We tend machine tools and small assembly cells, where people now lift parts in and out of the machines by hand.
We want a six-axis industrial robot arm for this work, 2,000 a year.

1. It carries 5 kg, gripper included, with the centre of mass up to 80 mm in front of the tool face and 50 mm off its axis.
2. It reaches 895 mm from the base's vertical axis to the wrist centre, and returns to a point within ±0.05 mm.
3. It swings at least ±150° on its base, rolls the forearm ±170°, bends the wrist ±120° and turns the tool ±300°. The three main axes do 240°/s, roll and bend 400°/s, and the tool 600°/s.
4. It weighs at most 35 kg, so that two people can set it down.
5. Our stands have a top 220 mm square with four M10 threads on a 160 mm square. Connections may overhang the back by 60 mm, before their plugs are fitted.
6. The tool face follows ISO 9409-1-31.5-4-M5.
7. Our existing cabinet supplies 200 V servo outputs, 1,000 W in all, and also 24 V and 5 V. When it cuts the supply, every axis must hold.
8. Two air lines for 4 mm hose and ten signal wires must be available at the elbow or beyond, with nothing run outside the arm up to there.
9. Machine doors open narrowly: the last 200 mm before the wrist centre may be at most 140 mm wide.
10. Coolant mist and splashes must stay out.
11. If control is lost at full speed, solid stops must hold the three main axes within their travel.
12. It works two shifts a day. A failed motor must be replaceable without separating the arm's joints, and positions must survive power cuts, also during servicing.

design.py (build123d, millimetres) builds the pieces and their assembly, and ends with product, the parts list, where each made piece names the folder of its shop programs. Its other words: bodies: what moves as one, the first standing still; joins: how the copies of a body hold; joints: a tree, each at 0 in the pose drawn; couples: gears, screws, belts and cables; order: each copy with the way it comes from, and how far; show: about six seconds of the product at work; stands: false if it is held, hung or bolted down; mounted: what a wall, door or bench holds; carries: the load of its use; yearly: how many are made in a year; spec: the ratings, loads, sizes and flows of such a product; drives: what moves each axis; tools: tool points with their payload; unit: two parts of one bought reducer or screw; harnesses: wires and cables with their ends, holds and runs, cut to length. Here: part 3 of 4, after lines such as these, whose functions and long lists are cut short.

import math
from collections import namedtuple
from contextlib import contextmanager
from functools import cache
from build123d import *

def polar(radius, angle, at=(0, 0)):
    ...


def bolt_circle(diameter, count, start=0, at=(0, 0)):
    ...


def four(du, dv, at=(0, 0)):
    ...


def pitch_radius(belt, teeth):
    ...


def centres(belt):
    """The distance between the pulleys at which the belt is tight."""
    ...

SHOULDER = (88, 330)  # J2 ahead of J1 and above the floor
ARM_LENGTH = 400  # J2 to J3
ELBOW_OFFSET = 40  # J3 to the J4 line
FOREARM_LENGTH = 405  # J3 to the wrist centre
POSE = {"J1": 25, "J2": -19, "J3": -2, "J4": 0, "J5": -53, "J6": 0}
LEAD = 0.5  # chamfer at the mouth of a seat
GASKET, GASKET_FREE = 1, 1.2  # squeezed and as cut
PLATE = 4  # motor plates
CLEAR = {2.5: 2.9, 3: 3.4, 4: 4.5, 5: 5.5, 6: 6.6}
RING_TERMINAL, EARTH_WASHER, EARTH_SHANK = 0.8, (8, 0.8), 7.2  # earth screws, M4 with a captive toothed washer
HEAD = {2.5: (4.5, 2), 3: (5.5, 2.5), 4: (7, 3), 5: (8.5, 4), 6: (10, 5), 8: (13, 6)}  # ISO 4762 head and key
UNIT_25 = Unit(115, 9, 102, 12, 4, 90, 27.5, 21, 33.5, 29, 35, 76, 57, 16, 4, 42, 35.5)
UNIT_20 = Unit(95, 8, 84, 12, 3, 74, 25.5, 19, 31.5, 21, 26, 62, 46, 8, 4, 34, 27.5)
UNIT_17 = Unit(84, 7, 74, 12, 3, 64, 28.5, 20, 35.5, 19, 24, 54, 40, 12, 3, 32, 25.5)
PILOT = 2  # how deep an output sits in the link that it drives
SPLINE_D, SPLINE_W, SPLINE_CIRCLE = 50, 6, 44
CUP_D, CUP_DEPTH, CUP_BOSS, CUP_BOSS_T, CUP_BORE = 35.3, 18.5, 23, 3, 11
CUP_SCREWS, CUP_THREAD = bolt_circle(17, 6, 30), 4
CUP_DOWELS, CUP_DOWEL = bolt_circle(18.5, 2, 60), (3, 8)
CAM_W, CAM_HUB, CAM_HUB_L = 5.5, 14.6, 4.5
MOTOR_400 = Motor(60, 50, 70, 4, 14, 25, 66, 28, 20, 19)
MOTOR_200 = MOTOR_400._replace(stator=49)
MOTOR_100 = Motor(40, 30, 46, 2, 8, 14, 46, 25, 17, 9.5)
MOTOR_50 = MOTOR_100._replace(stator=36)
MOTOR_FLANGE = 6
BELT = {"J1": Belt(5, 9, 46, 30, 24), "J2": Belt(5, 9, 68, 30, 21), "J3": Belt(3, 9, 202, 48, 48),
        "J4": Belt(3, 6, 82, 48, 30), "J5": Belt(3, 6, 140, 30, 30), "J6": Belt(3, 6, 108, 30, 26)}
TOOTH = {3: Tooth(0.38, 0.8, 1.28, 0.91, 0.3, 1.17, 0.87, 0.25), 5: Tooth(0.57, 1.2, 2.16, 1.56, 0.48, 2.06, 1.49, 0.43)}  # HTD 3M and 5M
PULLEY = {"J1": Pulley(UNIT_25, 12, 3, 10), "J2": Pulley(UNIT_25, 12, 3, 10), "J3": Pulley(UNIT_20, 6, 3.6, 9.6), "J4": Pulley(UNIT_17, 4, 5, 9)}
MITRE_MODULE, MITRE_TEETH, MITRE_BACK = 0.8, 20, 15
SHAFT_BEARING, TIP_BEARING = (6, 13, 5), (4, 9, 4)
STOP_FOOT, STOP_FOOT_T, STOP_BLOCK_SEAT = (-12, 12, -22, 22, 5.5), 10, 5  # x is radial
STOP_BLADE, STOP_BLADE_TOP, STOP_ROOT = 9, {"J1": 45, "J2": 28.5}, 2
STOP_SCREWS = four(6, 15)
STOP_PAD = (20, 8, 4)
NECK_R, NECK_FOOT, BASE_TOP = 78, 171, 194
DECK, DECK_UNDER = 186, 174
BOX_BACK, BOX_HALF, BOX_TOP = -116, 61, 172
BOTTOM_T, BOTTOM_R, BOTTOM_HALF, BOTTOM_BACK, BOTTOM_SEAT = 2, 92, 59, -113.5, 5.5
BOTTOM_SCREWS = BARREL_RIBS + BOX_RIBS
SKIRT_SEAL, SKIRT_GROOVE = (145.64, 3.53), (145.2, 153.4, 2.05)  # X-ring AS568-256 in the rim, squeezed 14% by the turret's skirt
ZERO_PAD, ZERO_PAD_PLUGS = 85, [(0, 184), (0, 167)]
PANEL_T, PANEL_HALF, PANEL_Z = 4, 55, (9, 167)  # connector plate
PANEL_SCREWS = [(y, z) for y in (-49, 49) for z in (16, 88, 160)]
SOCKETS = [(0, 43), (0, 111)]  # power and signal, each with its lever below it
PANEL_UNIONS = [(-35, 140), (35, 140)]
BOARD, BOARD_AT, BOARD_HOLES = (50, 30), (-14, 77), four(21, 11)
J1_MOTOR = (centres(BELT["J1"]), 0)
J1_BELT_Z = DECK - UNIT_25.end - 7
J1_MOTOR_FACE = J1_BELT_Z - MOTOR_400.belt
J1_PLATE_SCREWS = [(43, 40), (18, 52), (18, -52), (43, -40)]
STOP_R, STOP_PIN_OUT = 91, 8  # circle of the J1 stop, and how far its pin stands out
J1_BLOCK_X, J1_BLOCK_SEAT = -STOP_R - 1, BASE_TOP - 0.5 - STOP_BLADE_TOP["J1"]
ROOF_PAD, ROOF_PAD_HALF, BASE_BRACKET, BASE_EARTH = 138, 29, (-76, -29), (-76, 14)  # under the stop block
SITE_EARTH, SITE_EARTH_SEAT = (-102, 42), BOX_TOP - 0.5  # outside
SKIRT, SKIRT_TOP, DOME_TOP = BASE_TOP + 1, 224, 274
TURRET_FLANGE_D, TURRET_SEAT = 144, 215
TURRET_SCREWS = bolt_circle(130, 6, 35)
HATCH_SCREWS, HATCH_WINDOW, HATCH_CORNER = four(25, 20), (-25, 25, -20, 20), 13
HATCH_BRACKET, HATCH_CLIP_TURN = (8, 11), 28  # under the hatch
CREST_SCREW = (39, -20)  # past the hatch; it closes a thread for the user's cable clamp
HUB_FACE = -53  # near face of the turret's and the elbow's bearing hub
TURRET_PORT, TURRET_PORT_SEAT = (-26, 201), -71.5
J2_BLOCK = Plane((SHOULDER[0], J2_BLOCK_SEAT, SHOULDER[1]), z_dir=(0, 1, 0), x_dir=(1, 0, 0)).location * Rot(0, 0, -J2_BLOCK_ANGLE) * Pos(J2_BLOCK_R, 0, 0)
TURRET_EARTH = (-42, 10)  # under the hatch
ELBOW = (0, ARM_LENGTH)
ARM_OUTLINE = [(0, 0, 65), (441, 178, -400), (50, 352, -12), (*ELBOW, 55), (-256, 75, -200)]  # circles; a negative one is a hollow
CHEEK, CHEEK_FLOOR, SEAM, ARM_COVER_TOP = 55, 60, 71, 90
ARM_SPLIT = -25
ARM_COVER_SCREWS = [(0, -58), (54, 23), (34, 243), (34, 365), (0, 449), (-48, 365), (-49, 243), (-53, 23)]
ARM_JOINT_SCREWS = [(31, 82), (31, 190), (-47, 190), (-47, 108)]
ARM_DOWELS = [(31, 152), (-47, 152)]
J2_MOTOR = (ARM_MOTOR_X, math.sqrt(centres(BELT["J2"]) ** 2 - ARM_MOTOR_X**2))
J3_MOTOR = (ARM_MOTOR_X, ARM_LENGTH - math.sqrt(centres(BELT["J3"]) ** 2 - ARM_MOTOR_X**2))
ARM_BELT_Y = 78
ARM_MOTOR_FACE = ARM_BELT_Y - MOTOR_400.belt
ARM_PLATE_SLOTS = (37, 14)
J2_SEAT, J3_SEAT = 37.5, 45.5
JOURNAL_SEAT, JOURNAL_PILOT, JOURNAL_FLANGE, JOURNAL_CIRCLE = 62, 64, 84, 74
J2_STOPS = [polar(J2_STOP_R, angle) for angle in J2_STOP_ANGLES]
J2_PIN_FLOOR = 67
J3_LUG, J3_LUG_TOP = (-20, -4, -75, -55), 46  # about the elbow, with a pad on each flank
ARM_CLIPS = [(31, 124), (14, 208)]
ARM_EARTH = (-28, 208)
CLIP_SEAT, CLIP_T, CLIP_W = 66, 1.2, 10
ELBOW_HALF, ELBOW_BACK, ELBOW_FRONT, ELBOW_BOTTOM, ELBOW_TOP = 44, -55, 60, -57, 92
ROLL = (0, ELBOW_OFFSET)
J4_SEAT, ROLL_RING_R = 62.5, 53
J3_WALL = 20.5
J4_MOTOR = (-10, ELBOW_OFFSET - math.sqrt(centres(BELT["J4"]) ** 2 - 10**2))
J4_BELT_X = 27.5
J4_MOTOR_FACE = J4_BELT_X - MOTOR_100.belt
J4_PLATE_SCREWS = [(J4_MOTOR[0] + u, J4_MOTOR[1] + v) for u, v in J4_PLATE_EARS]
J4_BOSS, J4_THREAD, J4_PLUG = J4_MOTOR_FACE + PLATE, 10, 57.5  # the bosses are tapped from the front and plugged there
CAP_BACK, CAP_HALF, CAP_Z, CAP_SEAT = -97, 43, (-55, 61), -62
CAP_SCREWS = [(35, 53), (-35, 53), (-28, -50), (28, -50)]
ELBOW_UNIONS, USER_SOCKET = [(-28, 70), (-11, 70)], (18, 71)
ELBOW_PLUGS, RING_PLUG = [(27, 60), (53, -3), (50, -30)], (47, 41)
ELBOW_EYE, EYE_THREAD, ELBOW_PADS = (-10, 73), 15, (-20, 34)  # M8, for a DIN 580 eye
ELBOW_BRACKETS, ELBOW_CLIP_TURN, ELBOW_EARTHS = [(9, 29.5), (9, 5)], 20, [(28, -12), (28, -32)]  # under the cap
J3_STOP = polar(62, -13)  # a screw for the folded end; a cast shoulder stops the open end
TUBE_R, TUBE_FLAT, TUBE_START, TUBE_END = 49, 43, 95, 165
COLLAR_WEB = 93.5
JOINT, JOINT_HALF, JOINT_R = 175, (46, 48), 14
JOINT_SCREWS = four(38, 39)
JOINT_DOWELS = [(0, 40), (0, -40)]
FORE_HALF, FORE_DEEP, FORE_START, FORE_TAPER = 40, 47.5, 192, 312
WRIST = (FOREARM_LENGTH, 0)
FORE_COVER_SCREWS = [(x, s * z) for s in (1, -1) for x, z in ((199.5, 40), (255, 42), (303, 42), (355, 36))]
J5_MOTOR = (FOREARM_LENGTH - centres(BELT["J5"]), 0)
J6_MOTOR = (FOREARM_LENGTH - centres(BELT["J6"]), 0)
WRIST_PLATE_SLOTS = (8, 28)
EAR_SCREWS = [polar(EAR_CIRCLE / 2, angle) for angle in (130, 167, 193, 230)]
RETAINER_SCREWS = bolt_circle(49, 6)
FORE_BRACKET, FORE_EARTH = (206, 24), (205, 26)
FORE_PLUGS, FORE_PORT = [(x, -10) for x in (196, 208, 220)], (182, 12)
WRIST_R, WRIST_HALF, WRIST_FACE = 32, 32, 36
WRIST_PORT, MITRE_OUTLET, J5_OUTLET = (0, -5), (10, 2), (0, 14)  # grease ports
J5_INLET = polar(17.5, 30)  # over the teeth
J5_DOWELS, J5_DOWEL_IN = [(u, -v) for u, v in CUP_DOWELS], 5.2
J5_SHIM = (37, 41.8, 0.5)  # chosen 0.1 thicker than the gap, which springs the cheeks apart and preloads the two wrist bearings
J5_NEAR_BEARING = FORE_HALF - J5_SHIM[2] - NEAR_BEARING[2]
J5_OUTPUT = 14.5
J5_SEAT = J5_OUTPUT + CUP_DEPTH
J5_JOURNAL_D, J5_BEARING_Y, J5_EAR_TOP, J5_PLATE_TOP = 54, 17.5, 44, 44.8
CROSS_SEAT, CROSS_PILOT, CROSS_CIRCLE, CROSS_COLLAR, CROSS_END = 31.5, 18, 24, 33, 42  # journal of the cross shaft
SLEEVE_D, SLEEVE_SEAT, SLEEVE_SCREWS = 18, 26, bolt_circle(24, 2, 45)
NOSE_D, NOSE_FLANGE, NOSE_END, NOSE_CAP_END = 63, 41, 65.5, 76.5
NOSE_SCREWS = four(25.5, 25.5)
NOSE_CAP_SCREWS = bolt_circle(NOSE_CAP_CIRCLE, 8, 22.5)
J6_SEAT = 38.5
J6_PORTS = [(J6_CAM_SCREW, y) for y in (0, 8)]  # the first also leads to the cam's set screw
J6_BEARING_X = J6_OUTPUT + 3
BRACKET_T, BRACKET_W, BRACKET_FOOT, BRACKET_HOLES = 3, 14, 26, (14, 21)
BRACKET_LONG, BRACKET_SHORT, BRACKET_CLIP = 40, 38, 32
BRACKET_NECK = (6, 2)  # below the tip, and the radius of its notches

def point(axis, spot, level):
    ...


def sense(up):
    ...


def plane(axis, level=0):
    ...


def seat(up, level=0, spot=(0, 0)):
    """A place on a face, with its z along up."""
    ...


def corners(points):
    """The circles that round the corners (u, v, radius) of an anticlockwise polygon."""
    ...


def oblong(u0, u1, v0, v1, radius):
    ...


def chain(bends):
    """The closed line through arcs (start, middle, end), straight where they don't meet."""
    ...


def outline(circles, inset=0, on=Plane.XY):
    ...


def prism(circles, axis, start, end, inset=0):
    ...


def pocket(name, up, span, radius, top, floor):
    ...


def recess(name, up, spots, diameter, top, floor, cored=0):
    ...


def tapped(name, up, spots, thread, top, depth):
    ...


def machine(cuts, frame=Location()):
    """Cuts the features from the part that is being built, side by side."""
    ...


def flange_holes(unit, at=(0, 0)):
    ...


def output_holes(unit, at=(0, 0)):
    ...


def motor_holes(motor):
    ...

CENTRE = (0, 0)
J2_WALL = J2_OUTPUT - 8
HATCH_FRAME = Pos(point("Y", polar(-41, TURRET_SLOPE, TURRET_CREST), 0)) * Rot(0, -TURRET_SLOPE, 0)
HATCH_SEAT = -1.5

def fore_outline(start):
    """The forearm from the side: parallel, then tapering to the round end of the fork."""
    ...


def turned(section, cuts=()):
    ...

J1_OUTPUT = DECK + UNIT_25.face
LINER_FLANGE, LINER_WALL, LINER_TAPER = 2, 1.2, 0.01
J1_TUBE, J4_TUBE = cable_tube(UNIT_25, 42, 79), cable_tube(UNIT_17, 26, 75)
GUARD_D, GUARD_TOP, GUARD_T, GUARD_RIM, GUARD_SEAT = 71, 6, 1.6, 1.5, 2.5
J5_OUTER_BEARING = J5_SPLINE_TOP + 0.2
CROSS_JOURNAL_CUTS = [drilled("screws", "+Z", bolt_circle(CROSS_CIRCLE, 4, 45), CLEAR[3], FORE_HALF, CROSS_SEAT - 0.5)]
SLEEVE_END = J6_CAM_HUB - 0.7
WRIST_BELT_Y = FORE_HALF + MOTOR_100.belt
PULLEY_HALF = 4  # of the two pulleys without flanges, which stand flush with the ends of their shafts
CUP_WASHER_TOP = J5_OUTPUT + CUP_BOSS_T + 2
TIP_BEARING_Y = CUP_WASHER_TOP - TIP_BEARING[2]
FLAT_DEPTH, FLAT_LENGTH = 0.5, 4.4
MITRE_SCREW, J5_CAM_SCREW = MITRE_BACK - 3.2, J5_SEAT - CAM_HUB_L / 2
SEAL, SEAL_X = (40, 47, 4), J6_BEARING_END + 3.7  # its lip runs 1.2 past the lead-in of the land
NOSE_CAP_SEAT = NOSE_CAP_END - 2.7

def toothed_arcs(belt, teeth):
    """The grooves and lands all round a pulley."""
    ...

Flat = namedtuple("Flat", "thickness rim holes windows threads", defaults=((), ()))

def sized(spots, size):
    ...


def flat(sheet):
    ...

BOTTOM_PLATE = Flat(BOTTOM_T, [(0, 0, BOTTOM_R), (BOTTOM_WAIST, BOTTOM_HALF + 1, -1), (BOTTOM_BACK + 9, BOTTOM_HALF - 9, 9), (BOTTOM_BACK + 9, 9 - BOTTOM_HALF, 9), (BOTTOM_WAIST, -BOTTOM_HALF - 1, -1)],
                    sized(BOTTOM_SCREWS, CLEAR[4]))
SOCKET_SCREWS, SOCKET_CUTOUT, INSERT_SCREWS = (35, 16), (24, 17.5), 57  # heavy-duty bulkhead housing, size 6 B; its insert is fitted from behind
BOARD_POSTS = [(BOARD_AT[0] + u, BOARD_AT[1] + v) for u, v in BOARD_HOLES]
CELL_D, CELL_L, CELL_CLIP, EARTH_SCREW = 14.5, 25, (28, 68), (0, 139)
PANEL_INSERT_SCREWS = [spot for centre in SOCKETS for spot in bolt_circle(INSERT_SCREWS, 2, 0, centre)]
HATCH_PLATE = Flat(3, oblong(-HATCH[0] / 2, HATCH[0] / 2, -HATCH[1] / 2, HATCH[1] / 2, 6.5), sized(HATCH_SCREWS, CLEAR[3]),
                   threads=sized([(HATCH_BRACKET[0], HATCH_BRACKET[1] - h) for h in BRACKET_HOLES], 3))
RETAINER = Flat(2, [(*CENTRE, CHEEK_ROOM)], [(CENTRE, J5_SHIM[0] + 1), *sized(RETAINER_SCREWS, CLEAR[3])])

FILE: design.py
def cover_gasket(rim, screws, thread, width):
    """A band along a cover's rim, with an eye round each screw."""
    with BuildSketch() as window:
        add(outline(rim, width))
        with Locations(*screws):
            Circle(thread / 2 + 3.4, mode=Mode.SUBTRACT)
        fillet([v for v in window.vertices() if min(math.dist((v.X, v.Y), spot) for spot in screws) < thread / 2 + 3.5 and v.distance_to(outline(rim, width).outer_wire()) < 0.01], 0.8)
    with BuildPart() as gasket:
        with BuildSketch():
            add(outline(rim, 0.2))
            add(window.sketch, mode=Mode.SUBTRACT)
            with Locations(*screws):
                Circle(thread / 2 + 0.1, mode=Mode.SUBTRACT)
        extrude(amount=GASKET_FREE)
    return gasket.part


def make_arm_gasket():
    return cover_gasket(ARM_OUTLINE, ARM_COVER_SCREWS, 4, 4.5)


def make_forearm_gasket():
    return cover_gasket(fore_outline(FORE_START + 1), FORE_COVER_SCREWS, 3, 3.5)


def make_cap_gasket():
    return cover_gasket(oblong(-CAP_HALF, CAP_HALF, CAP_Z[0] - 0.5, CAP_Z[1], 7), CAP_SCREWS, 4, 4.5)


def make_bottom_gasket():
    return cover_gasket(BOTTOM_PLATE.rim, BOTTOM_SCREWS, 4, 5)


def make_stop_pad():
    length, width, thickness = STOP_PAD
    return flat(Flat(thickness, oblong(-length / 2, length / 2, -width / 2, width / 2, 1), []))


def cable_bracket(length):
    """An angle of strip, its foot along +x."""
    with BuildPart() as bracket:
        with BuildSketch(Plane.XZ):
            add(outline(corners([(0, 0, 2 * BRACKET_T), (BRACKET_FOOT, 0, 0), (BRACKET_FOOT, BRACKET_T, 0), (BRACKET_T, BRACKET_T, BRACKET_T), (BRACKET_T, length, 0), (0, length, 0)])))
        extrude(amount=BRACKET_W / 2, both=True)
        with Locations(*[(x, 0) for x in BRACKET_HOLES]):
            Hole(CLEAR[3] / 2)
    return bracket.part


def make_long_cable_bracket():
    with BuildPart() as bracket:
        add(cable_bracket(BRACKET_LONG))
        with BuildSketch(Plane.YZ):  # the harness is tied to this neck
            with Locations(*[(side * BRACKET_W / 2, BRACKET_LONG - BRACKET_NECK[0]) for side in (1, -1)]):
                Circle(BRACKET_NECK[1])
        extrude(amount=BRACKET_T, mode=Mode.SUBTRACT)
    return bracket.part


def make_short_cable_bracket():
    with BuildPart() as bracket:
        add(cable_bracket(BRACKET_SHORT))
        machine([tapped("clip screw", "-X", [(0, BRACKET_CLIP)], 4, 0, 2 * BRACKET_T)])
    return bracket.part


# ================================================================ Encoder board
BOARD_T, BOARD_POST = 1.6, 6
BARE_BOARD = Flat(BOARD_T, oblong(-BOARD[0] / 2, BOARD[0] / 2, -BOARD[1] / 2, BOARD[1] / 2, 0), sized(BOARD_HOLES, 3.2))


def make_encoder_board():
    return flat(BARE_BOARD)


# ================================================================ Bought drive parts
RUNNING_GAP = 0.45  # between the parts of a unit


def ring(inside, outside, start, end, edge=0.3):
    return [(inside / 2, start), (outside / 2, start, edge), (outside / 2, end, edge), (inside / 2, end)]


def make_unit_housing(unit):
    shaft, output, body, top = unit.shaft / 2 + RUNNING_GAP, unit.output / 2 + RUNNING_GAP, unit.body / 2, unit.face - PILOT - 1
    section = [(shaft, -unit.depth), (body, -unit.depth, 0.8), (body, 0), (unit.flange / 2, 0), (unit.flange / 2, unit.thick, LEAD), (body, unit.thick),
               (body, top, 0.8), (output, top), (output, 2), (shaft, 2)]
    return turned(section, [recess("screws", "+Z", flange_holes(unit), CLEAR[unit.screw], unit.thick, 0)])


def make_unit_output(unit):
    return turned(ring(unit.shaft + 2 * RUNNING_GAP, unit.output, 2.3, unit.face, LEAD),
                  [recess("threads", "+Z", output_holes(unit), unit.out_screw, unit.face, unit.face - 2 * unit.out_screw)])


def make_unit_input(unit):
    collar = -unit.depth - 0.4
    section = [(unit.bore / 2, -unit.end), (unit.hub / 2, -unit.end, 0.3), (unit.hub / 2, collar), (unit.shaft / 2, collar), (unit.shaft / 2, unit.face + 1, LEAD), (unit.bore / 2, unit.face + 1)]
    return turned(section, [recess("threads", "-Z", bolt_circle(unit.hub_circle, 6), 3, -unit.end, 5 - unit.end)])


def make_circular_spline():
    return turned(ring(CUP_D + 0.3, SPLINE_D, 0, SPLINE_W, LEAD), [recess("screws", "+Z", bolt_circle(SPLINE_CIRCLE, 6), 3.5, SPLINE_W, 0)])


def make_flexspline():
    radius, floor = CUP_D / 2, -CUP_DEPTH
    section = [(CUP_BORE / 2, floor), (CUP_BOSS / 2, floor), (CUP_BOSS / 2, floor + 0.2), (radius, floor + 0.2, 1.5), (radius, SPLINE_W), (radius - 0.6, SPLINE_W),
               (radius - 0.6, floor + 0.7, 1.2), (CUP_BOSS / 2, floor + 0.7), (CUP_BOSS / 2, floor + CUP_BOSS_T), (CUP_BORE / 2, floor + CUP_BOSS_T)]
    return turned(section, [recess("screws", "+Z", CUP_SCREWS, CLEAR[CUP_THREAD], floor + CUP_BOSS_T, floor), recess("dowels", "+Z", CUP_DOWELS, CUP_DOWEL[0], floor + CUP_BOSS_T, floor)])


# A set screw comes from +y: its thread and length, its level, and the radii of bore and hub.
Grub = namedtuple("Grub", "thread length level bore hub")
CAM_GRUB = Grub(3, 4, CAM_W + CAM_HUB_L / 2, 3, CAM_HUB / 2)
MITRE_GRUB = Grub(3, 4, MITRE_SCREW, 3, 6.5)


def grub_hole(grub):
    return recess("set screw", "+Y", [(0, grub.level)], grub.thread, grub.hub + 0.1, 1)


def make_wave_generator():
    cam, race = CUP_D / 2 - 0.75, 0.41 * CUP_D
    section = [(3, 0), (race - 1, 0), (race - 1, 1), (race + 1, 1), (race + 1, 0), (cam, 0, 0.3), (cam, CAM_W, 0.3), (CAM_HUB / 2, CAM_W), (CAM_HUB / 2, CAM_W + CAM_HUB_L), (3, CAM_W + CAM_HUB_L)]
    return turned(section, [grub_hole(CAM_GRUB)])


def mitre_flank(height):
    """Radius, half thickness and level of a tooth at its large end, so far above the pitch cone."""
    pitch = MITRE_MODULE * MITRE_TEETH / 2
    back_cone, pressure = pitch * math.sqrt(2), math.radians(20)
    roll = math.acos(min(1, back_cone * math.cos(pressure) / (back_cone + height)))
    half = (math.pi * MITRE_MODULE / 4 - 0.03) / back_cone + math.tan(pressure) - pressure - math.tan(roll) + roll
    radius = pitch + height / math.sqrt(2)
    return (*polar(radius, math.degrees(half * math.sqrt(2))), pitch - height / math.sqrt(2))


def make_mitre_gear():
    """The apex is the origin."""
    flank = [mitre_flank(h * MITRE_MODULE) for h in (-1.4, -0.7, 0, 0.5, 1)]
    tooth = [Vector(x, y, z) for x, y, z in flank] + [Vector(x, -y, z) for x, y, z in flank[::-1]]
    back = MITRE_MODULE * MITRE_TEETH
    root, level = back / 2 - 0.7, back / 2 + 0.7
    with BuildPart() as gear:
        add(turned([(3, 6.5), (0.68 * back - 6.5, 6.5), (0.68 * root, 0.68 * level), (root, level), (6.5, back - 6.5), (6.5, MITRE_BACK - 0.5), (4, MITRE_BACK - 0.5), (4, MITRE_BACK), (3, MITRE_BACK)],
                   [grub_hole(MITRE_GRUB)]))
        one = Solid.make_loft([Wire.make_polygon([p * (share * back / (p.X + p.Z)) for p in tooth]) for share in (0.69, 0.99)], ruled=True)
        with PolarLocations(0, MITRE_TEETH):
            add(one)
    return gear.part


# Each motor has its power socket on the back of the brake and its encoder socket on the side of the cap, both toward +y.
POWER_PLUG, ENCODER_PLUG = (10.3, 7.3, 6.2), (10.4, 4.6, 3.2)  # Micro-Fit 2x3 and JST GH 7
KEY = {14: (5, 2), 8: (3, 1.2)}  # DIN 6885: width, and height above the shaft


def power_socket(motor):
    return Vector(-motor.square / 8, motor.square / 2 - 5, -motor.stator - motor.brake)

def encoder_socket(motor):
    return Vector(motor.square / 7, motor.square / 2 - 10, 6 - motor.stator - motor.brake - motor.encoder)


def motor_case(motor, section, start, end, bore_d):
    """A length of the motor's body, fluted so that a driver reaches the flange screws."""
    with BuildPart() as case:
        with BuildSketch(plane("Z", start)):
            add(outline(section))
            with PolarLocations(motor.circle / 2 + 5, 4, 45):
                SlotOverall(18, 8, mode=Mode.SUBTRACT)
            if bore_d:
                Circle(bore_d / 2, mode=Mode.SUBTRACT)
        extrude(amount=end - start)
    return case.part


def motor_square(motor):
    half = motor.square / 2
    return oblong(-half, half, -half, half, 3)


def make_stator(motor):
    with BuildPart() as stator:
        add(prism(motor_square(motor), "Z", -MOTOR_FLANGE, 0))
        add(motor_case(motor, motor_square(motor), -motor.stator, -MOTOR_FLANGE, 0))
        add(turned(ring(0, motor.pilot, -1, 2.5)))
        machine([recess("flange screws", "+Z", motor_holes(motor), CLEAR[4], 0, -MOTOR_FLANGE),
                 recess("bearings", "+Z", [CENTRE], motor.shaft + 0.2, 3, -motor.stator),
                 recess("air gap", "-Z", [CENTRE], motor.square / 2 + 1, 6 - motor.stator, -9)])
    return stator.part


def make_rotor(motor):
    shaft, drum, tail = motor.shaft / 2, motor.square / 4, 1 - motor.stator - motor.brake
    width, height = KEY[motor.shaft]
    with BuildPart() as rotor:
        add(turned([(0, tail), (shaft, tail), (shaft, 6.3 - motor.stator), (drum, 6.3 - motor.stator), (drum, -9.3), (shaft, -9.3), (shaft, motor.shaft_length, LEAD), (0, motor.shaft_length)]))
        add(prism([(0, 6 + width / 2, width / 2), (0, motor.shaft_length - 1 - width / 2, width / 2)], "X", 0, shaft + height))
    return rotor.part


def make_brake(motor):
    x, y, z = power_socket(motor)
    wide, high, deep = POWER_PLUG
    with BuildPart() as brake:
        add(motor_case(motor, motor_square(motor), z, -motor.stator, motor.shaft + 0.6))
        machine([pocket("socket", "-Z", (x - wide / 2, x + wide / 2, y - high / 2, y + high / 2), 0, z, z + deep)])
    return brake.part


def make_encoder(motor):
    x, y, z = encoder_socket(motor)
    wide, high, deep = ENCODER_PLUG
    half, front = motor.square / 2 - 1, -motor.stator - motor.brake
    with BuildPart() as encoder:
        add(motor_case(motor, oblong(-half, half, -half, y, 3), front - motor.encoder, front, 0))
        machine([pocket("socket", "+Y", (x - wide / 2, x + wide / 2, z - high / 2, z + high / 2), 0, y, y - deep)])
    return encoder.part


def pulley_grub(belt, bore_d):
    tip = pitch_radius(belt, belt.driving) - TOOTH[belt.pitch].land
    return Grub(4, 5, -9.5, bore_d / 2, 13) if belt.width > 6 else Grub(3, 6, 0, bore_d / 2, tip)


def make_timing_pulley(belt, bore_d, flanged=True):
    """The belt's middle is z = 0; the wide ones have a hub toward the motor."""
    tip, half, grub = pitch_radius(belt, belt.driving) - TOOTH[belt.pitch].land, belt.width / 2 + 0.5, pulley_grub(belt, bore_d)
    with BuildPart() as pulley:
        with BuildSketch():
            add(Face(chain(toothed_arcs(belt, belt.driving))))
        extrude(amount=half if flanged else PULLEY_HALF, both=True)
        if flanged:
            add([turned(ring(0, 2 * tip + 4, *ends, 0.2)) for ends in ((half, half + 0.9), (-half - 0.9, -half))])
        if grub.level:
            add(turned(ring(0, 2 * grub.hub, grub.level - 3.5, -half)))
        machine([recess("bore", "+Z", [CENTRE], bore_d, 20, -20), grub_hole(grub)])
        if bore_d in KEY:
            width, height = KEY[bore_d]
            machine([pocket("keyway", "+Z", (0, bore_d / 2 + height + 0.2, -width / 2, width / 2), 0, 20, -20)])
    return pulley.part


def belt_point(belt, along, outward):
    """A point of the belt, so far along its pitch line from the back of the driven pulley."""
    large, small, span = pitch_radius(belt, belt.driven), pitch_radius(belt, belt.driving), centres(belt)
    leave = math.acos((large - small) / span)
    wrap, run = large * (math.pi - leave), span * math.sin(leave)
    along = math.remainder(along, belt.teeth * belt.pitch)
    share = min(1, max(0, (abs(along) - wrap) / run))
    angle = leave + max(0, wrap - abs(along)) / large - max(0, abs(along) - wrap - run) / small
    x, y = polar(large + share * (small - large) + outward, math.degrees(angle), (share * span, 0))
    return x, math.copysign(y, along)


def make_belt(belt):
    """The driven pulley stands on the origin and the motor on +x."""
    tooth = TOOTH[belt.pitch]
    land, sunk = -tooth.land + 0.03, tooth.height - tooth.crown
    flank = math.degrees(math.asin((sunk - tooth.fillet) / (tooth.crown + tooth.fillet)))
    crown = (0, land - sunk)
    pulleys = [(0, 0, pitch_radius(belt, belt.driven)), (centres(belt), 0, pitch_radius(belt, belt.driving))]
    root = [polar(tooth.fillet, angle, polar(tooth.crown + tooth.fillet, flank, crown)) for angle in (180 + flank, 135, 90)]
    form = [[(-u, v) for u, v in root[::-1]], [polar(tooth.crown, angle, crown) for angle in (180 - flank, 270, flank)], root]
    inside = chain([[belt_point(belt, k * belt.pitch + u, v) for u, v in bend] for k in range(belt.teeth) for bend in form])
    with BuildPart() as loop:
        extrude(Pos(0, 0, -belt.width / 2) * Face(outline(pulleys, -tooth.back).outer_wire(), [inside]), amount=belt.width, dir=(0, 0, 1))
    return loop.part


def raceway(size, play=0):
    """The outline of a bearing's inner ring with its row of balls or rollers, which runs in the outer ring's groove."""
    inside, outside, width = size
    land, row = inside / 2 + round(0.16 * (outside - inside), 1) + play, round(0.1 * (outside - inside), 1)
    start, end = 0.3 * width - play / 2, 0.7 * width + play / 2
    balls = [(land, start), (land + row, start), (land + row, end), (land, end)]
    return [(land, 0), *([] if size in (SHAFT_BEARING, TIP_BEARING) else balls), (land, width)]  # the miniature bearings are plain rings


def make_inner_ring(size):
    inside, _, width = size
    return turned([(inside / 2, 0), *raceway(size), (inside / 2, width)])


def make_outer_ring(size):
    _, outside, width = size
    return turned([(outside / 2, 0, 0.3), (outside / 2, width, 0.3), *raceway(size, 0.2)[::-1]])


def make_bearing_shim():
    return turned(ring(*J5_SHIM[:2], 0, J5_SHIM[2], 0.05))


def make_lip_seal():
    lip, rim, width = SEAL[0] / 2 - 0.15, SEAL[1] / 2 + 0.1, SEAL[2]
    return turned([(lip, 0.8), (lip + 1.2, 0.3), (lip + 1.5, width - 1), (rim - 1, width - 1), (rim - 1, 0), (rim, 0, 0.3), (rim, width), (lip + 0.6, width)])


def make_skirt_seal():
    """The middle of its section lies on z = 0."""
    inside, cord = SKIRT_SEAL
    with BuildPart() as seal:
        with BuildSketch(Plane.XZ):
            with Locations(((inside + cord) / 2, 0)):
                RectangleRounded(cord, cord, 0.2 * cord)
                with PolarLocations(0.6 * cord, 4):
                    Circle(0.22 * cord, mode=Mode.SUBTRACT)
        revolve(axis=Axis.Z)
    return seal.part


# ================================================================ Fasteners and fittings
def hexagon(across_flats, start, end):
    return prism(corners([(*polar(across_flats / math.sqrt(3), 60 * k), 0) for k in range(6)]), "Z", start, end)


def shank(thread, length):
    return [(0, -length), (thread / 2, -length, 0.12 * thread), (thread / 2, 0)]


def with_socket(section, key, depth):
    top = section[-1][1]
    with BuildPart() as screw:
        add(turned(section))
        add(hexagon(key, top - depth, top), mode=Mode.SUBTRACT)
    return screw.part


def with_hexagon(section, across_flats, height, cuts=()):
    with BuildPart() as fitting:
        add([turned(section), hexagon(across_flats, 0, height)])
        if cuts:
            machine(cuts)
    return fitting.part


def make_cap_screw(thread, length):
    head, key = HEAD[thread]
    return with_socket(shank(thread, length) + [(head / 2, 0), (head / 2, thread, 0.1 * thread), (0, thread)], key, 0.55 * thread)


def make_earth_screw():
    (washer, thickness), (head, key) = EARTH_WASHER, HEAD[4]
    return with_socket(shank(4, EARTH_SHANK) + [(washer / 2, 0), (washer / 2, thickness), (head / 2, thickness), (head / 2, thickness + 4, 0.4), (0, thickness + 4)], key, 2.2)


def make_button_screw(thread, length):
    dome = [(0.95, 0), (0.95, 0.08), (0.86, 0.22), (0.39, 0.55), (0, 0.55)]
    return with_socket(shank(thread, length) + [(r * thread, z * thread) for r, z in dome], 0.625 * thread, 0.3 * thread)


def make_set_screw(thread, length):
    return with_socket(shank(thread, length) + [(0, 0)], thread / 2, min(thread, length) / 2)


def make_dowel(diameter, length):
    return turned(ring(0, diameter, 0, length, min(LEAD, 0.1 * diameter)))


def make_port_plug():
    return with_hexagon(shank(5, 5) + [(3.5, 0), (3.5, 7, 1), (0, 7)], 8, 5)


def make_standoff(thread, length, stud):
    return with_hexagon(shank(thread, stud) + [(0, 0)], HEAD[thread][0], length, [recess("thread", "+Z", [CENTRE], thread, length, max(1, length - 9))])


FITTING_IN, FITTING_OUT, FITTING_THREAD = 13, 22, 5
FITTING_TAIL = [(0, -FITTING_IN), (4, -FITTING_IN), (4, -FITTING_THREAD), (5, -FITTING_THREAD, 0.7), (5, 0)]


def make_air_union():
    return with_hexagon(FITTING_TAIL + [(5.5, 0), (5.5, FITTING_OUT - 3, 1), (4, FITTING_OUT - 3), (4, FITTING_OUT), (0, FITTING_OUT)], 12, 6,
                        [recess("passage", "+Z", [CENTRE], 2.5, FITTING_OUT, -FITTING_IN), recess("collet", "+Z", [CENTRE], 4, FITTING_OUT, 10)])


def make_user_socket():
    return with_hexagon(FITTING_TAIL + [(6, 0), (6, 16, LEAD), (0, 16)], 14, 4, [recess("mouth", "+Z", [CENTRE], 9, 16, 8)])


SOCKET_FLANGE, SOCKET_HOOD, SOCKET_IN, INSERT_FRAME = 5, 22, 10, 2.5
SOCKET_PINS = {str(1 + k): (4.5 * (k // 4 - 4), 4.5 * (k % 4 - 1.5)) for k in range(36)}


def make_bulkhead_socket():
    u, v = SOCKET_CUTOUT
    with BuildPart() as socket:
        add(prism([(0, 12, 5), (31, 29, 4)], "X", -31, 31))  # the locking lever, drawn shut and as one with its housing
        add(prism(oblong(-29, 29, -10, 28, 0), "Z", 0, 40), mode=Mode.SUBTRACT)
        add(prism(oblong(-40, 40, -21.5, 21.5, 4), "Z", 0, SOCKET_FLANGE))
        add(prism(oblong(-29, 29, -20.5, 20.5, 5), "Z", 0, SOCKET_HOOD))
        machine([pocket("mouth", "+Z", (-u - 2, u + 2, -v, v), 3, SOCKET_HOOD, 0), recess("screws", "+Z", four(*SOCKET_SCREWS), CLEAR[4], SOCKET_FLANGE, 0)])
    return socket.part


def make_socket_insert():
    u, v = SOCKET_CUTOUT
    with BuildPart() as insert:
        add(prism(oblong(1 - u, u - 1, 1 - v, v - 1, 3), "Z", -SOCKET_IN, SOCKET_FLANGE + 3))
        add(prism(oblong(-32, 32, 1 - v, v - 1, 3), "Z", -PANEL_T - INSERT_FRAME, -PANEL_T))
        machine([recess("screws", "+Z", bolt_circle(INSERT_SCREWS, 2), CLEAR[3], 0, -SOCKET_IN)])
        with BuildSketch(plane("Z", SOCKET_FLANGE + 3)):
            with Locations(*SOCKET_PINS.values()):
                Circle(0.8)
        extrude(amount=9)
    return insert.part


CLIPS = {"Trunk clip": (14, 4), "Elbow clip": (12, 4), "Wrist lead clip": (7, 4), "Cell clip": (CELL_D - 0.5, 3)}  # loop and screw


def clip_eye(diameter):
    """The middle of a P-clip's loop; its screw stands on the origin."""
    return Vector(diameter / 2 + 7, 0, diameter / 2 + CLIP_T)


def make_p_clip(diameter, screw):
    eye = clip_eye(diameter)
    with BuildPart() as clip:
        with BuildSketch(Plane.XZ):
            add(outline(oblong(-4.5, eye.X - 1, 0, 2 * CLIP_T, 0)))
            with Locations((eye.X, eye.Z)):
                Circle(eye.Z)
                Circle(diameter / 2, mode=Mode.SUBTRACT)
        extrude(amount=CLIP_W / 2, both=True)
        Hole(CLEAR[screw] / 2)
    return clip.part


def make_cell():
    return turned(ring(0, CELL_D, -CELL_L / 2, CELL_L / 2, LEAD))


# ================================================================ Where everything goes, in the order of assembly
# Cap screws are class 12.9. Medium threadlocker locks all but the earth screws, and seals the holes that are tapped through.
# The seats of the earth screws and the cover screws are masked for painting, so that these screws bond what they hold.
# The bare joints of the lower arm, the forearm and the wrist get liquid gasket.
BASE = Rot(0, 0, -POSE["J1"])
TURRET = Location()
ARM = Pos(point("Y", SHOULDER, 0)) * Rot(0, POSE["J2"], 0)
UPPER = ARM * Pos(0, 0, ARM_LENGTH) * Rot(0, -POSE["J3"], 0)
FORE = UPPER * Pos(0, 0, ELBOW_OFFSET) * Rot(POSE["J4"], 0, 0)
FORK = FORE * Pos(FOREARM_LENGTH, 0, 0)
HAND = FORK * Rot(0, -POSE["J5"], 0)
FLIP = Rot(180, 0, 0)
MOTOR = {"J1": (MOTOR_400, 400), "J2": (MOTOR_400, 400), "J3": (MOTOR_200, 200), "J4": (MOTOR_100, 100), "J5": (MOTOR_100, 100), "J6": (MOTOR_50, 50)}

places, bodies, joins, benches = {}, {}, [], [[]]
motor_at, motors, belts, pulleys, reducers = {}, {}, {}, {}, {}


def at(frame, *spot):
    return [round(c, 3) for c in (frame * Pos(*spot or (0, 0, 0))).position]


def way(frame, direction="+Z"):
    return [round(c, 6) for c in (frame * Pos(point(direction, CENTRE, sense(direction)))).position - frame.position]


def book(piece, body, place):
    """Gives a copy its place and its body, and returns its name."""
    places.setdefault(piece, []).append(place)
    bodies.setdefault(body, []).append(f"{piece}-{len(places[piece])}")
    return bodies[body][-1]


def step(names, side, travel=200):
    benches[-1].append({"put": list(names), "from": side, "travel": travel} if benches[-1] else {"put": list(names)})
    return names


def fit(piece, body, place, side=None, pressed_on=None):
    """One copy, which comes from its own +z unless another side is given."""
    name, = step([book(piece, body, place)], side or way(place))
    if pressed_on:
        joins.append([name, pressed_on, "press"])
    return name


def fit_all(piece, body, frame, up, level, spots, travel=200):
    return step([book(piece, body, frame * seat(up, level, spot)) for spot in spots], way(frame, up), travel)


def screws(size, *where, **how):
    return fit_all(f"Screw {size}", *where, **how)


@contextmanager
def bench(name, side):
    """What is fitted inside is built aside, and then comes from side as one."""
    benches.append([])
    yield
    steps = benches.pop()
    benches[-1].append({"group": name, "steps": steps})
    step([f"@{name}"], side)


def bearing(kind, place, side, inner_body, outer_body):
    return step([book(f"{kind} inner ring", inner_body, place), book(f"{kind} outer ring", outer_body, place)], side)


def seated(rings, shaft):
    """The inner ring is pressed on its shaft; the outer ring slides."""
    joins.append([rings[0], shaft, "press"])


def housed(rings, housing):
    """The outer ring is pressed into its housing; the journal slides in the inner ring, with paste against fretting."""
    joins.append([rings[1], housing, "press"])


def grub_screw(grub, body, hub):
    """It bears on a wrist shaft's flat, or on a motor's shaft beside the key."""
    tip = grub.bore - (FLAT_DEPTH if 2 * grub.bore == SHAFT_BEARING[0] else 0)
    fit_all(f"Set screw M{grub.thread}x{grub.length}", body, hub, "+Y", tip + grub.length, [(0, grub.level)])


def hollow_unit(joint, housing, housing_body, output, output_body):
    parts = [book(f"{joint} reducer housing", housing_body, housing), book(f"{joint} reducer input", f"{joint} input", housing), book(f"{joint} reducer output", output_body, output)]
    reducers[joint] = step(parts, way(housing))[1:]


def stage(link, up, level, driven, motor):
    """The frame of a belt: on the driven pulley, x toward the motor, z along the motor's shaft."""
    return link * Plane(point(up, driven, level), point(up, motor, 0) - point(up, driven, 0), point(up, CENTRE, sense(up))).location


STAGE = {"J1": stage(BASE, "+Z", J1_BELT_Z, CENTRE, J1_MOTOR), "J2": stage(ARM, "+Y", ARM_BELT_Y, CENTRE, J2_MOTOR), "J3": stage(ARM, "+Y", ARM_BELT_Y, ELBOW, J3_MOTOR),
         "J4": stage(UPPER, "+X", J4_BELT_X, ROLL, J4_MOTOR), "J5": stage(FORE, "+Y", WRIST_BELT_Y, WRIST, J5_MOTOR), "J6": stage(FORE, "-Y", -WRIST_BELT_Y, WRIST, J6_MOTOR)}


def reducer_pulley(joint, piece, housing):
    """The input is turned until the pulley's grooves meet the belt's teeth."""
    unit, web = PULLEY[joint][:2]
    places[f"{joint} reducer input"] = [Plane(at(housing), way(STAGE[joint], "+X"), way(housing)).location]
    hub = places[f"{joint} reducer input"][0] * Pos(0, 0, -unit.end) * FLIP
    pulleys[joint] = [fit(piece, f"{joint} input", hub)]
    screws(f"M3x{web + 4}", f"{joint} input", hub, "+Z", web, bolt_circle(unit.hub_circle, 6))


def motor_with_plate(joint, body, plate, frame, turn, pulley, side):
    (motor, watts), rotor = MOTOR[joint], f"{joint} rotor"
    wheel = STAGE[joint] * Pos(centres(BELT[joint]), 0, 0)
    motor_at[joint] = frame * Rot(0, 0, turn)
    with bench(f"{joint} motor", side):
        parts = [book(f"{watts} W motor {part}", body, motor_at[joint]) for part in ("stator", "brake", "encoder")]
        motors[joint] = step(parts + [book(f"{watts} W motor rotor", rotor, wheel * Pos(0, 0, -motor.belt))], way(frame))
        fit(plate, body, frame)
        screws("M4x10", body, frame, "-Z", -MOTOR_FLANGE, motor_holes(motor))
        pulleys[joint].insert(0, fit(pulley, rotor, wheel))
        grub_screw(pulley_grub(BELT[joint], motor.shaft), rotor, wheel)


def belt(joint, body):
    belts[joint] = book(f"{joint} belt", body, STAGE[joint])
    benches[-1].append({"put": [belts[joint]], "in_place": "wound"})  # endless: it is looped over the pulleys while the motor plate is loose


def tie_bracket(body, frame, size):
    name = fit("Long cable bracket", body, frame)
    screws(size, body, frame, "+Z", BRACKET_T, [(x, 0) for x in BRACKET_HOLES])
    return name


def p_clip(piece, body, frame, size):
    name = fit(piece, body, frame)
    screws(size, body, frame, "+Z", 2 * CLIP_T, [CENTRE])
    return name


def lead_holder(name, piece, body, frame, turn, side):
    """Its clip is screwed shut round the harness outside the casting."""
    with bench(name, side):
        fit("Short cable bracket", body, frame)
        clip = p_clip(piece, body, frame * seat("-X", 0, (0, BRACKET_CLIP)) * Rot(0, 0, turn), "M4x6")
    screws("M3x8", body, frame, "-Z", 0, [(x, 0) for x in BRACKET_HOLES])
    return clip


def earth_screw(body, frame, up, level, spot):
    """It stands on a ring terminal."""
    return fit("Earth screw", body, frame * seat(up, level + sense(up) * RING_TERMINAL, spot))


def stop_pad(host, body, place):
    joins.append([fit("Stop pad", body, place), host, "glue"])


def stop_block(joint, body, frame):
    with bench(f"{joint} stop", way(frame)):
        block = fit(f"{joint} stop block", body, frame)
        for flank in ("+Y", "-Y"):
            stop_pad(block, body, frame * seat(flank, sense(flank) * STOP_BLADE / 2, (0, STOP_BLADE_TOP[joint] - STOP_PAD[1] / 2)))
    screws("M5x16", body, frame, "+Z", STOP_BLOCK_SEAT, STOP_SCREWS)


def gasket(piece, body, frame, side):
    fit(piece, body, frame * Pos(0, 0, (GASKET - GASKET_FREE) / 2), side)


# ---------------------------------------------------------------- J1
UP, DOWN, NEAR, FAR = (way(TURRET, side) for side in ("+Z", "-Z", "-Y", "+Y"))
J1_UNIT = BASE * seat("+Z", DECK)
fit("Base", "base", BASE)
hollow_unit("J1", J1_UNIT, "base", seat("+Z", DECK), "turret")
screws("M4x16", "base", J1_UNIT, "+Z", UNIT_25.thick, flange_holes(UNIT_25))
reducer_pulley("J1", "Main pulley", J1_UNIT)
stop_block("J1", "base", BASE * Pos(J1_BLOCK_X, 0, J1_BLOCK_SEAT))
fit_all("Set screw M4x5", "base", BASE, "+X", ZERO_PAD - 1.5, ZERO_PAD_PLUGS)
fit("Earth screw", "base", BASE * seat("+Z", SITE_EARTH_SEAT, SITE_EARTH))
base_bracket = tie_bracket("base", BASE * seat("-Z", ROOF_PAD, BASE_BRACKET) * Rot(0, 0, -90), "M3x8")
fit("Skirt seal", "base", BASE * seat("+Z", (BASE_TOP - SKIRT_GROOVE[2] + SKIRT) / 2))
fit("Turret flange", "turret", TURRET)
screws("M4x14", "turret", TURRET, "+Z", TURRET_SEAT, output_holes(UNIT_25))
fit("J1 cable tube", "turret", seat("+Z", TURRET_SEAT))
screws("M3x8", "turret", TURRET, "+Z", TURRET_SEAT + LINER_FLANGE, J1_TUBE[1][0].spots)
with bench("turret", UP):
    fit("Turret", "turret", TURRET)
    fit("J1 stop pin", "turret", seat("+Z", SKIRT - STOP_PIN_OUT, (STOP_R, 0)), DOWN, "Turret-1")
    stop_block("J2", "turret", J2_BLOCK)
    screws("M4x6", "turret", HATCH_FRAME, "+Z", HATCH_SEAT, [CREST_SCREW])
fit_all("Port plug", "turret", TURRET, "-X", TURRET_PORT_SEAT, [TURRET_PORT])
screws("M5x20", "turret", TURRET, "-Z", J1_OUTPUT - PILOT, TURRET_SCREWS, travel=260)
motor_with_plate("J1", "base", "J1 motor plate", BASE * seat("+Z", J1_MOTOR_FACE, J1_MOTOR), 90, "Pulley 5M 24", DOWN)
belt("J1", "base")
screws("M5x14", "base", BASE, "-Z", J1_MOTOR_FACE, J1_PLATE_SCREWS)

# ---------------------------------------------------------------- J2 and J3
J2_UNIT, J3_UNIT = ARM * seat("-Y", J2_SEAT), ARM * seat("-Y", J3_SEAT, ELBOW)
with bench("drive side", FAR):
    fit("Lower arm drive side", "lower arm", ARM)
    hollow_unit("J2", J2_UNIT, "lower arm", seat("-Y", J2_SEAT, SHOULDER), "turret")
    screws("M4x16", "lower arm", J2_UNIT, "+Z", UNIT_25.thick, flange_holes(UNIT_25))
    hollow_unit("J3", J3_UNIT, "lower arm", UPPER * seat("-Y", J3_SEAT), "elbow")
    screws("M3x14", "lower arm", J3_UNIT, "+Z", UNIT_20.thick, flange_holes(UNIT_20))
    reducer_pulley("J2", "Main pulley", J2_UNIT)
    reducer_pulley("J3", "J3 pulley", J3_UNIT)
    joins += [[pin, "Lower arm drive side-1", "press"] for pin in fit_all("J2 stop pin", "lower arm", ARM, "-Y", J2_PIN_FLOOR, J2_STOPS)]
    for lug_side, lug_flank in zip(("-X", "+X"), J3_LUG):
        stop_pad("Lower arm drive side-1", "lower arm", ARM * seat(lug_side, lug_flank, (J3_LUG_TOP + STOP_PAD[1] / 2, ARM_LENGTH + sum(J3_LUG[2:]) / 2)) * Rot(0, 0, 90))
    joins += [[pin, "Lower arm drive side-1", "press"] for pin in fit_all("Dowel", "lower arm", ARM, "-Y", ARM_SPLIT + 8, ARM_DOWELS)]
screws("M4x14", "turret", TURRET, "-Y", J2_WALL, output_holes(UNIT_25, SHOULDER))
fit_all("Loop guard", "turret", TURRET, "-Y", J2_WALL, [SHOULDER])
fit_all("Button screw M4x10", "turret", TURRET, "-Y", J2_WALL - GUARD_SEAT, [SHOULDER])
with bench("elbow housing", NEAR):
    fit("Elbow housing", "elbow", UPPER)
    screws("M8x16", "elbow", UPPER, "+Y", ELBOW_HALF + 0.5, [J3_STOP])  # its head meets the lower arm's lug just past J3's range
    fit_all("Set screw M6x6", "elbow", UPPER, "+X", J4_PLUG, J4_PLATE_SCREWS)
    fit_all("Set screw M4x5", "elbow", UPPER, "-Y", 0.5 - ROLL_RING_R, [RING_PLUG])
    fit_all("Set screw M8x6", "elbow", UPPER, "-Y", -ELBOW_HALF, [ELBOW_EYE])
    fit_all("Set screw M4x5", "elbow", UPPER, "-Y", -ELBOW_HALF, ELBOW_PLUGS)
screws("M4x12", "elbow", UPPER, "-Y", J3_WALL, output_holes(UNIT_20))

# ---------------------------------------------------------------- J4
AHEAD, BEHIND = way(FORE, "+X"), way(FORE, "-X")
J4_UNIT = UPPER * seat("+X", J4_SEAT, ROLL)
with bench("J4 reducer", AHEAD):
    hollow_unit("J4", J4_UNIT, "elbow", FORE * seat("+X", J4_SEAT), "forearm")
    reducer_pulley("J4", "J4 pulley", J4_UNIT)
screws("M3x14", "elbow", J4_UNIT, "+Z", UNIT_17.thick, flange_holes(UNIT_17))
motor_with_plate("J4", "elbow", "J4 motor plate", UPPER * seat("+X", J4_MOTOR_FACE, J4_MOTOR), 0, "Pulley 3M 30", BEHIND)
belt("J4", "elbow")
screws("M4x12", "elbow", UPPER, "-X", J4_MOTOR_FACE, J4_PLATE_SCREWS)

# ---------------------------------------------------------------- The lower arm's support side and motors
housed(bearing("Bearing 6812", seat("+Y", HUB_FACE, SHOULDER), NEAR, "lower arm", "turret"), "Turret-1")
housed(bearing("Bearing 6812", UPPER * seat("+Y", HUB_FACE), NEAR, "lower arm", "elbow"), "Elbow housing-1")
fit("Lower arm support side", "lower arm", ARM, NEAR)
screws("M5x40", "lower arm", ARM, "-Y", -CHEEK, ARM_JOINT_SCREWS)
for centre in (CENTRE, ELBOW):
    fit("Support journal", "lower arm", ARM * seat("-Y", 0, centre))
    screws("M4x10", "lower arm", ARM, "-Y", -JOURNAL_SEAT - 3.5, bolt_circle(JOURNAL_CIRCLE, 6, 0, centre))
for axis_name, centre, pull, clock, wheel_name in (("J2", J2_MOTOR, -90, -90, "Pulley 5M 21"), ("J3", J3_MOTOR, 90, 180, "Pulley 3M 48")):
    motor_with_plate(axis_name, "lower arm", "Arm motor plate", ARM * seat("+Y", ARM_MOTOR_FACE, centre) * Rot(0, 0, pull), clock, wheel_name, FAR)
    belt(axis_name, "lower arm")
    screws("M4x12", "lower arm", ARM, "+Y", ARM_MOTOR_FACE + PLATE, four(*ARM_PLATE_SLOTS, centre))

# ---------------------------------------------------------------- Collar and forearm
fit("Roll collar", "forearm", FORE, AHEAD)
screws("M3x16", "forearm", FORE, "+X", COLLAR_WEB, output_holes(UNIT_17))
fit("J4 cable tube", "forearm", FORE * seat("+X", COLLAR_WEB))
screws("M3x8", "forearm", FORE, "+X", COLLAR_WEB + LINER_FLANGE, J4_TUBE[1][0].spots)
joins += [[pin, "Roll collar-1", "press"] for pin in fit_all("Dowel", "forearm", FORE, "+X", JOINT - 8, JOINT_DOWELS)]
fit("Forearm", "forearm", FORE, AHEAD)
for row, outward in ((JOINT_SCREWS[:2], 80), (JOINT_SCREWS[2:], -80)):  # they are laid in beside the collar
    benches[-1].append({"put": [book("Screw M5x20", "forearm", FORE * seat("-X", TUBE_END, spot)) for spot in row],
                        "path": [[25 * c for c in BEHIND], [outward * c for c in way(FORE)]]})
fit_all("Port plug", "forearm", FORE, "-Z", -JOINT_HALF[1], [FORE_PORT])
fit_all("Set screw M4x5", "forearm", FORE, "-Z", -FORE_DEEP, FORE_PLUGS)

# ---------------------------------------------------------------- J6 and the wrist
ALONG, J6_SET = HAND * seat("+X"), HAND * seat("-X", J6_SEAT) * Rot(0, 0, 180)
OUTWARD, INWARD = way(HAND, "+X"), way(HAND, "-X")


def mitre_cartridge(housing, shaft, body, frame, outer_end, turn=0, shaft_turn=0):
    """A shaft in two bearings, shut in between its collar and its mitre gear. Each bearing is pushed on by its inner ring."""
    shaft = fit(shaft, body, frame * Rot(0, 0, shaft_turn))
    seated(bearing("Bearing 686", frame * seat("-Z", outer_end), way(frame, "-Z"), body, "wrist"), shaft)
    fit(housing, "wrist", frame, way(frame, "-Z"))
    seated(bearing("Bearing 686", frame * seat("+Z", MITRE_BACK), way(frame, "-Z"), body, "wrist"), shaft)
    gear = fit("Mitre gear", body, frame * Rot(0, 0, turn), way(frame, "-Z"))
    grub_screw(MITRE_GRUB, body, frame * Rot(0, 0, turn))
    return gear


with bench("wrist", AHEAD):
    fit("Wrist housing", "wrist", HAND)
    with bench("J6 input", OUTWARD):
        input_mitre = mitre_cartridge("Input sleeve", "Flange input shaft", "J6 input", ALONG, SLEEVE_END)
    screws("M3x8", "wrist", ALONG, "+Z", SLEEVE_END, SLEEVE_SCREWS)
    reducers["J6"] = [fit("J6 wave generator", "J6 input", J6_SET, OUTWARD)]
    grub_screw(CAM_GRUB, "J6 input", J6_SET)
    fit_all("Set screw M4x5", "wrist", HAND, "+Z", WRIST_R - 0.5, [MITRE_OUTLET, J5_OUTLET, *J6_PORTS])
    fit_all("Port plug", "wrist", HAND, "+Z", WRIST_R - 0.5, [WRIST_PORT])
    with bench("nose", OUTWARD):
        fit("Wrist nose", "wrist", ALONG)
        bearing("Crossed roller", ALONG * seat("+Z", J6_BEARING_X), OUTWARD, "flange", "wrist")  # seal cap and clamp ring nip its rings
        fit("Seal cap", "wrist", ALONG)
        screws("M2.5x16", "wrist", ALONG, "+Z", NOSE_CAP_SEAT, NOSE_CAP_SCREWS)  # crosswise to 0.6 N m, which clamps the ring with 10 kN
        fit("Lip seal", "wrist", ALONG * seat("+Z", SEAL_X), pressed_on="Seal cap-1")
        fit("Tool flange", "flange", ALONG)
        fit("Clamp ring", "flange", ALONG, INWARD)
        reducers["J6"].append(fit("J6 flexspline", "flange", J6_SET))
        screws("M4x14", "flange", J6_SET, "+Z", CUP_BOSS_T - CUP_DEPTH, CUP_SCREWS)
        fit("J6 circular spline", "wrist", J6_SET)
        screws("M3x12", "wrist", J6_SET, "+Z", SPLINE_W, bolt_circle(SPLINE_CIRCLE, 6))
    screws("M3x12", "wrist", ALONG, "+Z", NOSE_FLANGE, NOSE_SCREWS)

# ---------------------------------------------------------------- J5
BEND, CROSS = FORK * seat("+Y"), HAND * seat("-Y")
MITRE_TURN = 13.5 * 360 / MITRE_TEETH  # the cross shaft stands where both its gear and its pulley are in mesh
J5_CAM = BEND * seat("-Z", J5_SEAT + CAM_W)
housed(bearing("Bearing 6808", BEND * seat("+Z", J5_BEARING_Y), FAR, "forearm", "wrist"), "Wrist housing-1")
first_dowel, second_dowel = (HAND * seat("+Y", J5_OUTPUT - J5_DOWEL_IN, spot) for spot in J5_DOWELS)
fit("Cup dowel", "wrist", first_dowel, pressed_on="Wrist housing-1")
reducers["J5"] = [fit("J5 flexspline", "wrist", HAND * seat("+Y", J5_SEAT))]
fit("Cup dowel", "wrist", second_dowel, pressed_on=reducers["J5"][0])  # through the cup into the slot; the washer shuts it in
fit("Cup washer", "wrist", HAND * seat("+Y"))
screws("M4x14", "wrist", HAND, "+Y", CUP_WASHER_TOP, CUP_SCREWS[1:5])
screws("M4x10", "wrist", HAND, "+Y", CUP_WASHER_TOP, CUP_SCREWS[::5])  # these two stand over the mitre gear
fit("Bend journal", "forearm", BEND)
screws("M3x10", "forearm", BEND, "+Z", J5_EAR_TOP, EAR_SCREWS)
fit("J5 circular spline", "forearm", BEND * seat("+Z", J5_SEAT))
with bench("J5 input", FAR):
    bend_shaft = fit("Bend shaft", "J5 input", BEND * Rot(0, 0, 180))
    seated(bearing("Bearing 686", BEND * seat("+Z", J5_OUTER_BEARING), FAR, "J5 input", "forearm"), bend_shaft)
    reducers["J5"].insert(0, fit("J5 wave generator", "J5 input", J5_CAM))
    grub_screw(CAM_GRUB, "J5 input", J5_CAM)
    seated(bearing("Bearing 684", BEND * seat("+Z", TIP_BEARING_Y), NEAR, "J5 input", "wrist"), bend_shaft)
fit("Bend bearing plate", "forearm", BEND)
fit_all("Set screw M3x4", "forearm", BEND, "+Z", J5_PLATE_TOP, [J5_INLET])
screws("M3x16", "forearm", BEND, "+Z", J5_PLATE_TOP, bolt_circle(SPLINE_CIRCLE, 6))

with bench("cross shaft", NEAR):
    cross_mitre = mitre_cartridge("Cross journal", "Cross shaft", "cross shaft", CROSS, CROSS_END, MITRE_TURN, MITRE_TURN + 1)
screws("M3x16", "wrist", CROSS, "+Z", FORE_HALF, CROSS_JOURNAL_CUTS[0].spots)
seated(bearing("Bearing 6806", CROSS * seat("+Z", J5_NEAR_BEARING), NEAR, "wrist", "forearm"), "Cross journal-1")
fit("Bearing shim", "forearm", FORK * seat("-Y", J5_SHIM[2] - FORE_HALF))
fit("Bearing retainer", "forearm", FORK * seat("-Y", -FORE_HALF))
screws("M3x8", "forearm", FORK, "-Y", -FORE_HALF - RETAINER.thickness, RETAINER_SCREWS)
for axis_name, shaft_body, cheek, centre, clock, teeth_on in (("J5", "J5 input", "+Y", J5_MOTOR, 180, 0), ("J6", "cross shaft", "-Y", J6_MOTOR, 0, 1)):
    wheel_at = STAGE[axis_name] * Rot(0, 0, teeth_on * 360 / BELT[axis_name].driven)
    pulleys[axis_name] = [fit("Pulley 3M 30 small bore", shaft_body, wheel_at)]
    grub_screw(pulley_grub(BELT[axis_name], 6), shaft_body, wheel_at)
    motor_with_plate(axis_name, "forearm", "Wrist motor plate", FORE * seat(cheek, sense(cheek) * FORE_HALF, centre), clock, f"Pulley 3M {BELT[axis_name].driving}", way(FORE, cheek))
    belt(axis_name, "forearm")
    screws("M4x10", "forearm", FORE, cheek, sense(cheek) * (FORE_HALF + PLATE), four(*WRIST_PLATE_SLOTS, centre))

# ---------------------------------------------------------------- The harnesses are drawn in, and then their clips and earth screws are closed
last_drive_screw = benches[0][-1]["put"][-1]
fore_clip = lead_holder("wrist lead holder", "Wrist lead clip", "forearm", FORE * seat("-Y", FORE_HALF + BRACKET_T, FORE_BRACKET) * Rot(0, 0, -90), -90, FAR)
elbow_clip = lead_holder("elbow lead holder", "Wrist lead clip", "elbow", UPPER * seat("+X", ELBOW_BACK - BRACKET_T, ELBOW_BRACKETS[0]), 0, BEHIND)
elbow_trunk_clip = lead_holder("elbow trunk holder", "Elbow clip", "elbow", UPPER * seat("+X", ELBOW_BACK - BRACKET_T, ELBOW_BRACKETS[1]), ELBOW_CLIP_TURN, BEHIND)
arm_clips = [p_clip(piece, "lower arm", ARM * seat("-Y", -CLIP_SEAT, spot) * Rot(0, 0, 180), "M4x10") for piece, spot in zip(CLIPS, ARM_CLIPS)]
earths = {"base": earth_screw("base", BASE, "-Z", ROOF_PAD, BASE_EARTH), "turret": earth_screw("turret", TURRET, "+Z", TURRET_SEAT, TURRET_EARTH),
          "lower arm": earth_screw("lower arm", ARM, "-Y", -CLIP_SEAT, ARM_EARTH), "forearm": earth_screw("forearm", FORE, "-Y", -FORE_HALF, FORE_EARTH),
          **{name: earth_screw("elbow", UPPER, "-X", ELBOW_BACK, spot) for name, spot in zip(("elbow onward", "elbow"), ELBOW_EARTHS)}}
gasket("Hatch gasket", "turret", HATCH_FRAME * seat("+Z", HATCH_SEAT), way(HATCH_FRAME))
HATCH_HOLDER = HATCH_FRAME * seat("-Z", HATCH_SEAT + GASKET, HATCH_BRACKET) * Rot(0, 0, 90)
with bench("hatch", way(HATCH_FRAME)):  # a bight of the trunk is drawn out of the window, clipped at its mark, and pushed back with the hatch
    fit("Turret hatch", "turret", HATCH_FRAME * seat("+Z", HATCH_SEAT + GASKET))
    fit("Short cable bracket", "turret", HATCH_HOLDER)
    screws("M3x6", "turret", HATCH_HOLDER, "+Z", BRACKET_T, [(x, 0) for x in BRACKET_HOLES])
    turret_clip = p_clip("Trunk clip", "turret", HATCH_HOLDER * seat("+X", BRACKET_T, (0, BRACKET_CLIP)) * Rot(0, 0, 90 + HATCH_CLIP_TURN), "M4x6")
fit_all("Button screw M3x10", "turret", HATCH_FRAME, "+Z", HATCH_SEAT + GASKET + HATCH_PLATE.thickness, HATCH_SCREWS)
elbow_unions = fit_all("Air union", "elbow", UPPER, "-X", ELBOW_BACK, ELBOW_UNIONS)  # each takes its hose outside, and turns on it
fit_all("User socket", "elbow", UPPER, "-X", ELBOW_BACK, [USER_SOCKET])

# ---------------------------------------------------------------- Connector plate, plugged while it is held off the base
PANEL = BASE * seat("+X", BOX_BACK - GASKET - PANEL_T)
CELL_HOLDER = PANEL * seat("+Z", PANEL_T, CELL_CLIP) * Rot(0, 0, 90)
CELL = CELL_HOLDER * Pos(clip_eye(CLIPS["Cell clip"][0])) * seat("+Y")
REAR = way(BASE, "-X")
gasket("Connector gasket", "base", PANEL * seat("+Z", PANEL_T), REAR)
with bench("connector plate", REAR):
    fit("Connector plate", "base", PANEL)
    panel_unions = fit_all("Air union", "base", PANEL, "-Z", 0, PANEL_UNIONS)
    fit_all("Bulkhead socket", "base", PANEL, "-Z", 0, SOCKETS)
    screws("M4x10", "base", PANEL, "-Z", -SOCKET_FLANGE, [spot for centre in SOCKETS for spot in four(*SOCKET_SCREWS, centre)])
    inserts = step([book("Socket insert", "base", PANEL * seat("-Z", 0, centre)) for centre in SOCKETS], way(PANEL))
    screws("M3x6", "base", PANEL, "+Z", PANEL_T + INSERT_FRAME, PANEL_INSERT_SCREWS)
    fit_all("Board post", "base", PANEL, "+Z", PANEL_T, BOARD_POSTS)
    fit("Encoder board", "base", PANEL * seat("+Z", PANEL_T + BOARD_POST, BOARD_AT))
    screws("M3x6", "base", PANEL, "+Z", PANEL_T + BOARD_POST + BOARD_T, BOARD_POSTS)
    earths["plate"] = earth_screw("base", PANEL, "+Z", PANEL_T, EARTH_SCREW)
    fit("Cell clip", "base", CELL_HOLDER)
    joins.append([fit("Backup cell", "base", CELL, way(CELL, "-Z")), "Cell clip-1", "clamp"])
    screws("M3x6", "base", CELL_HOLDER, "+Z", 2 * CLIP_T, [CENTRE])
screws("M4x12", "base", PANEL, "-Z", 0, PANEL_SCREWS)

# ---------------------------------------------------------------- Covers
gasket("Bottom gasket", "base", BASE * seat("+Z", BOTTOM_SEAT - GASKET), DOWN)
fit("Bottom plate", "base", BASE * seat("+Z", BOTTOM_SEAT - GASKET - BOTTOM_T), DOWN)
fit_all("Button screw M4x10", "base", BASE, "-Z", BOTTOM_SEAT - GASKET - BOTTOM_T, BOTTOM_SCREWS)
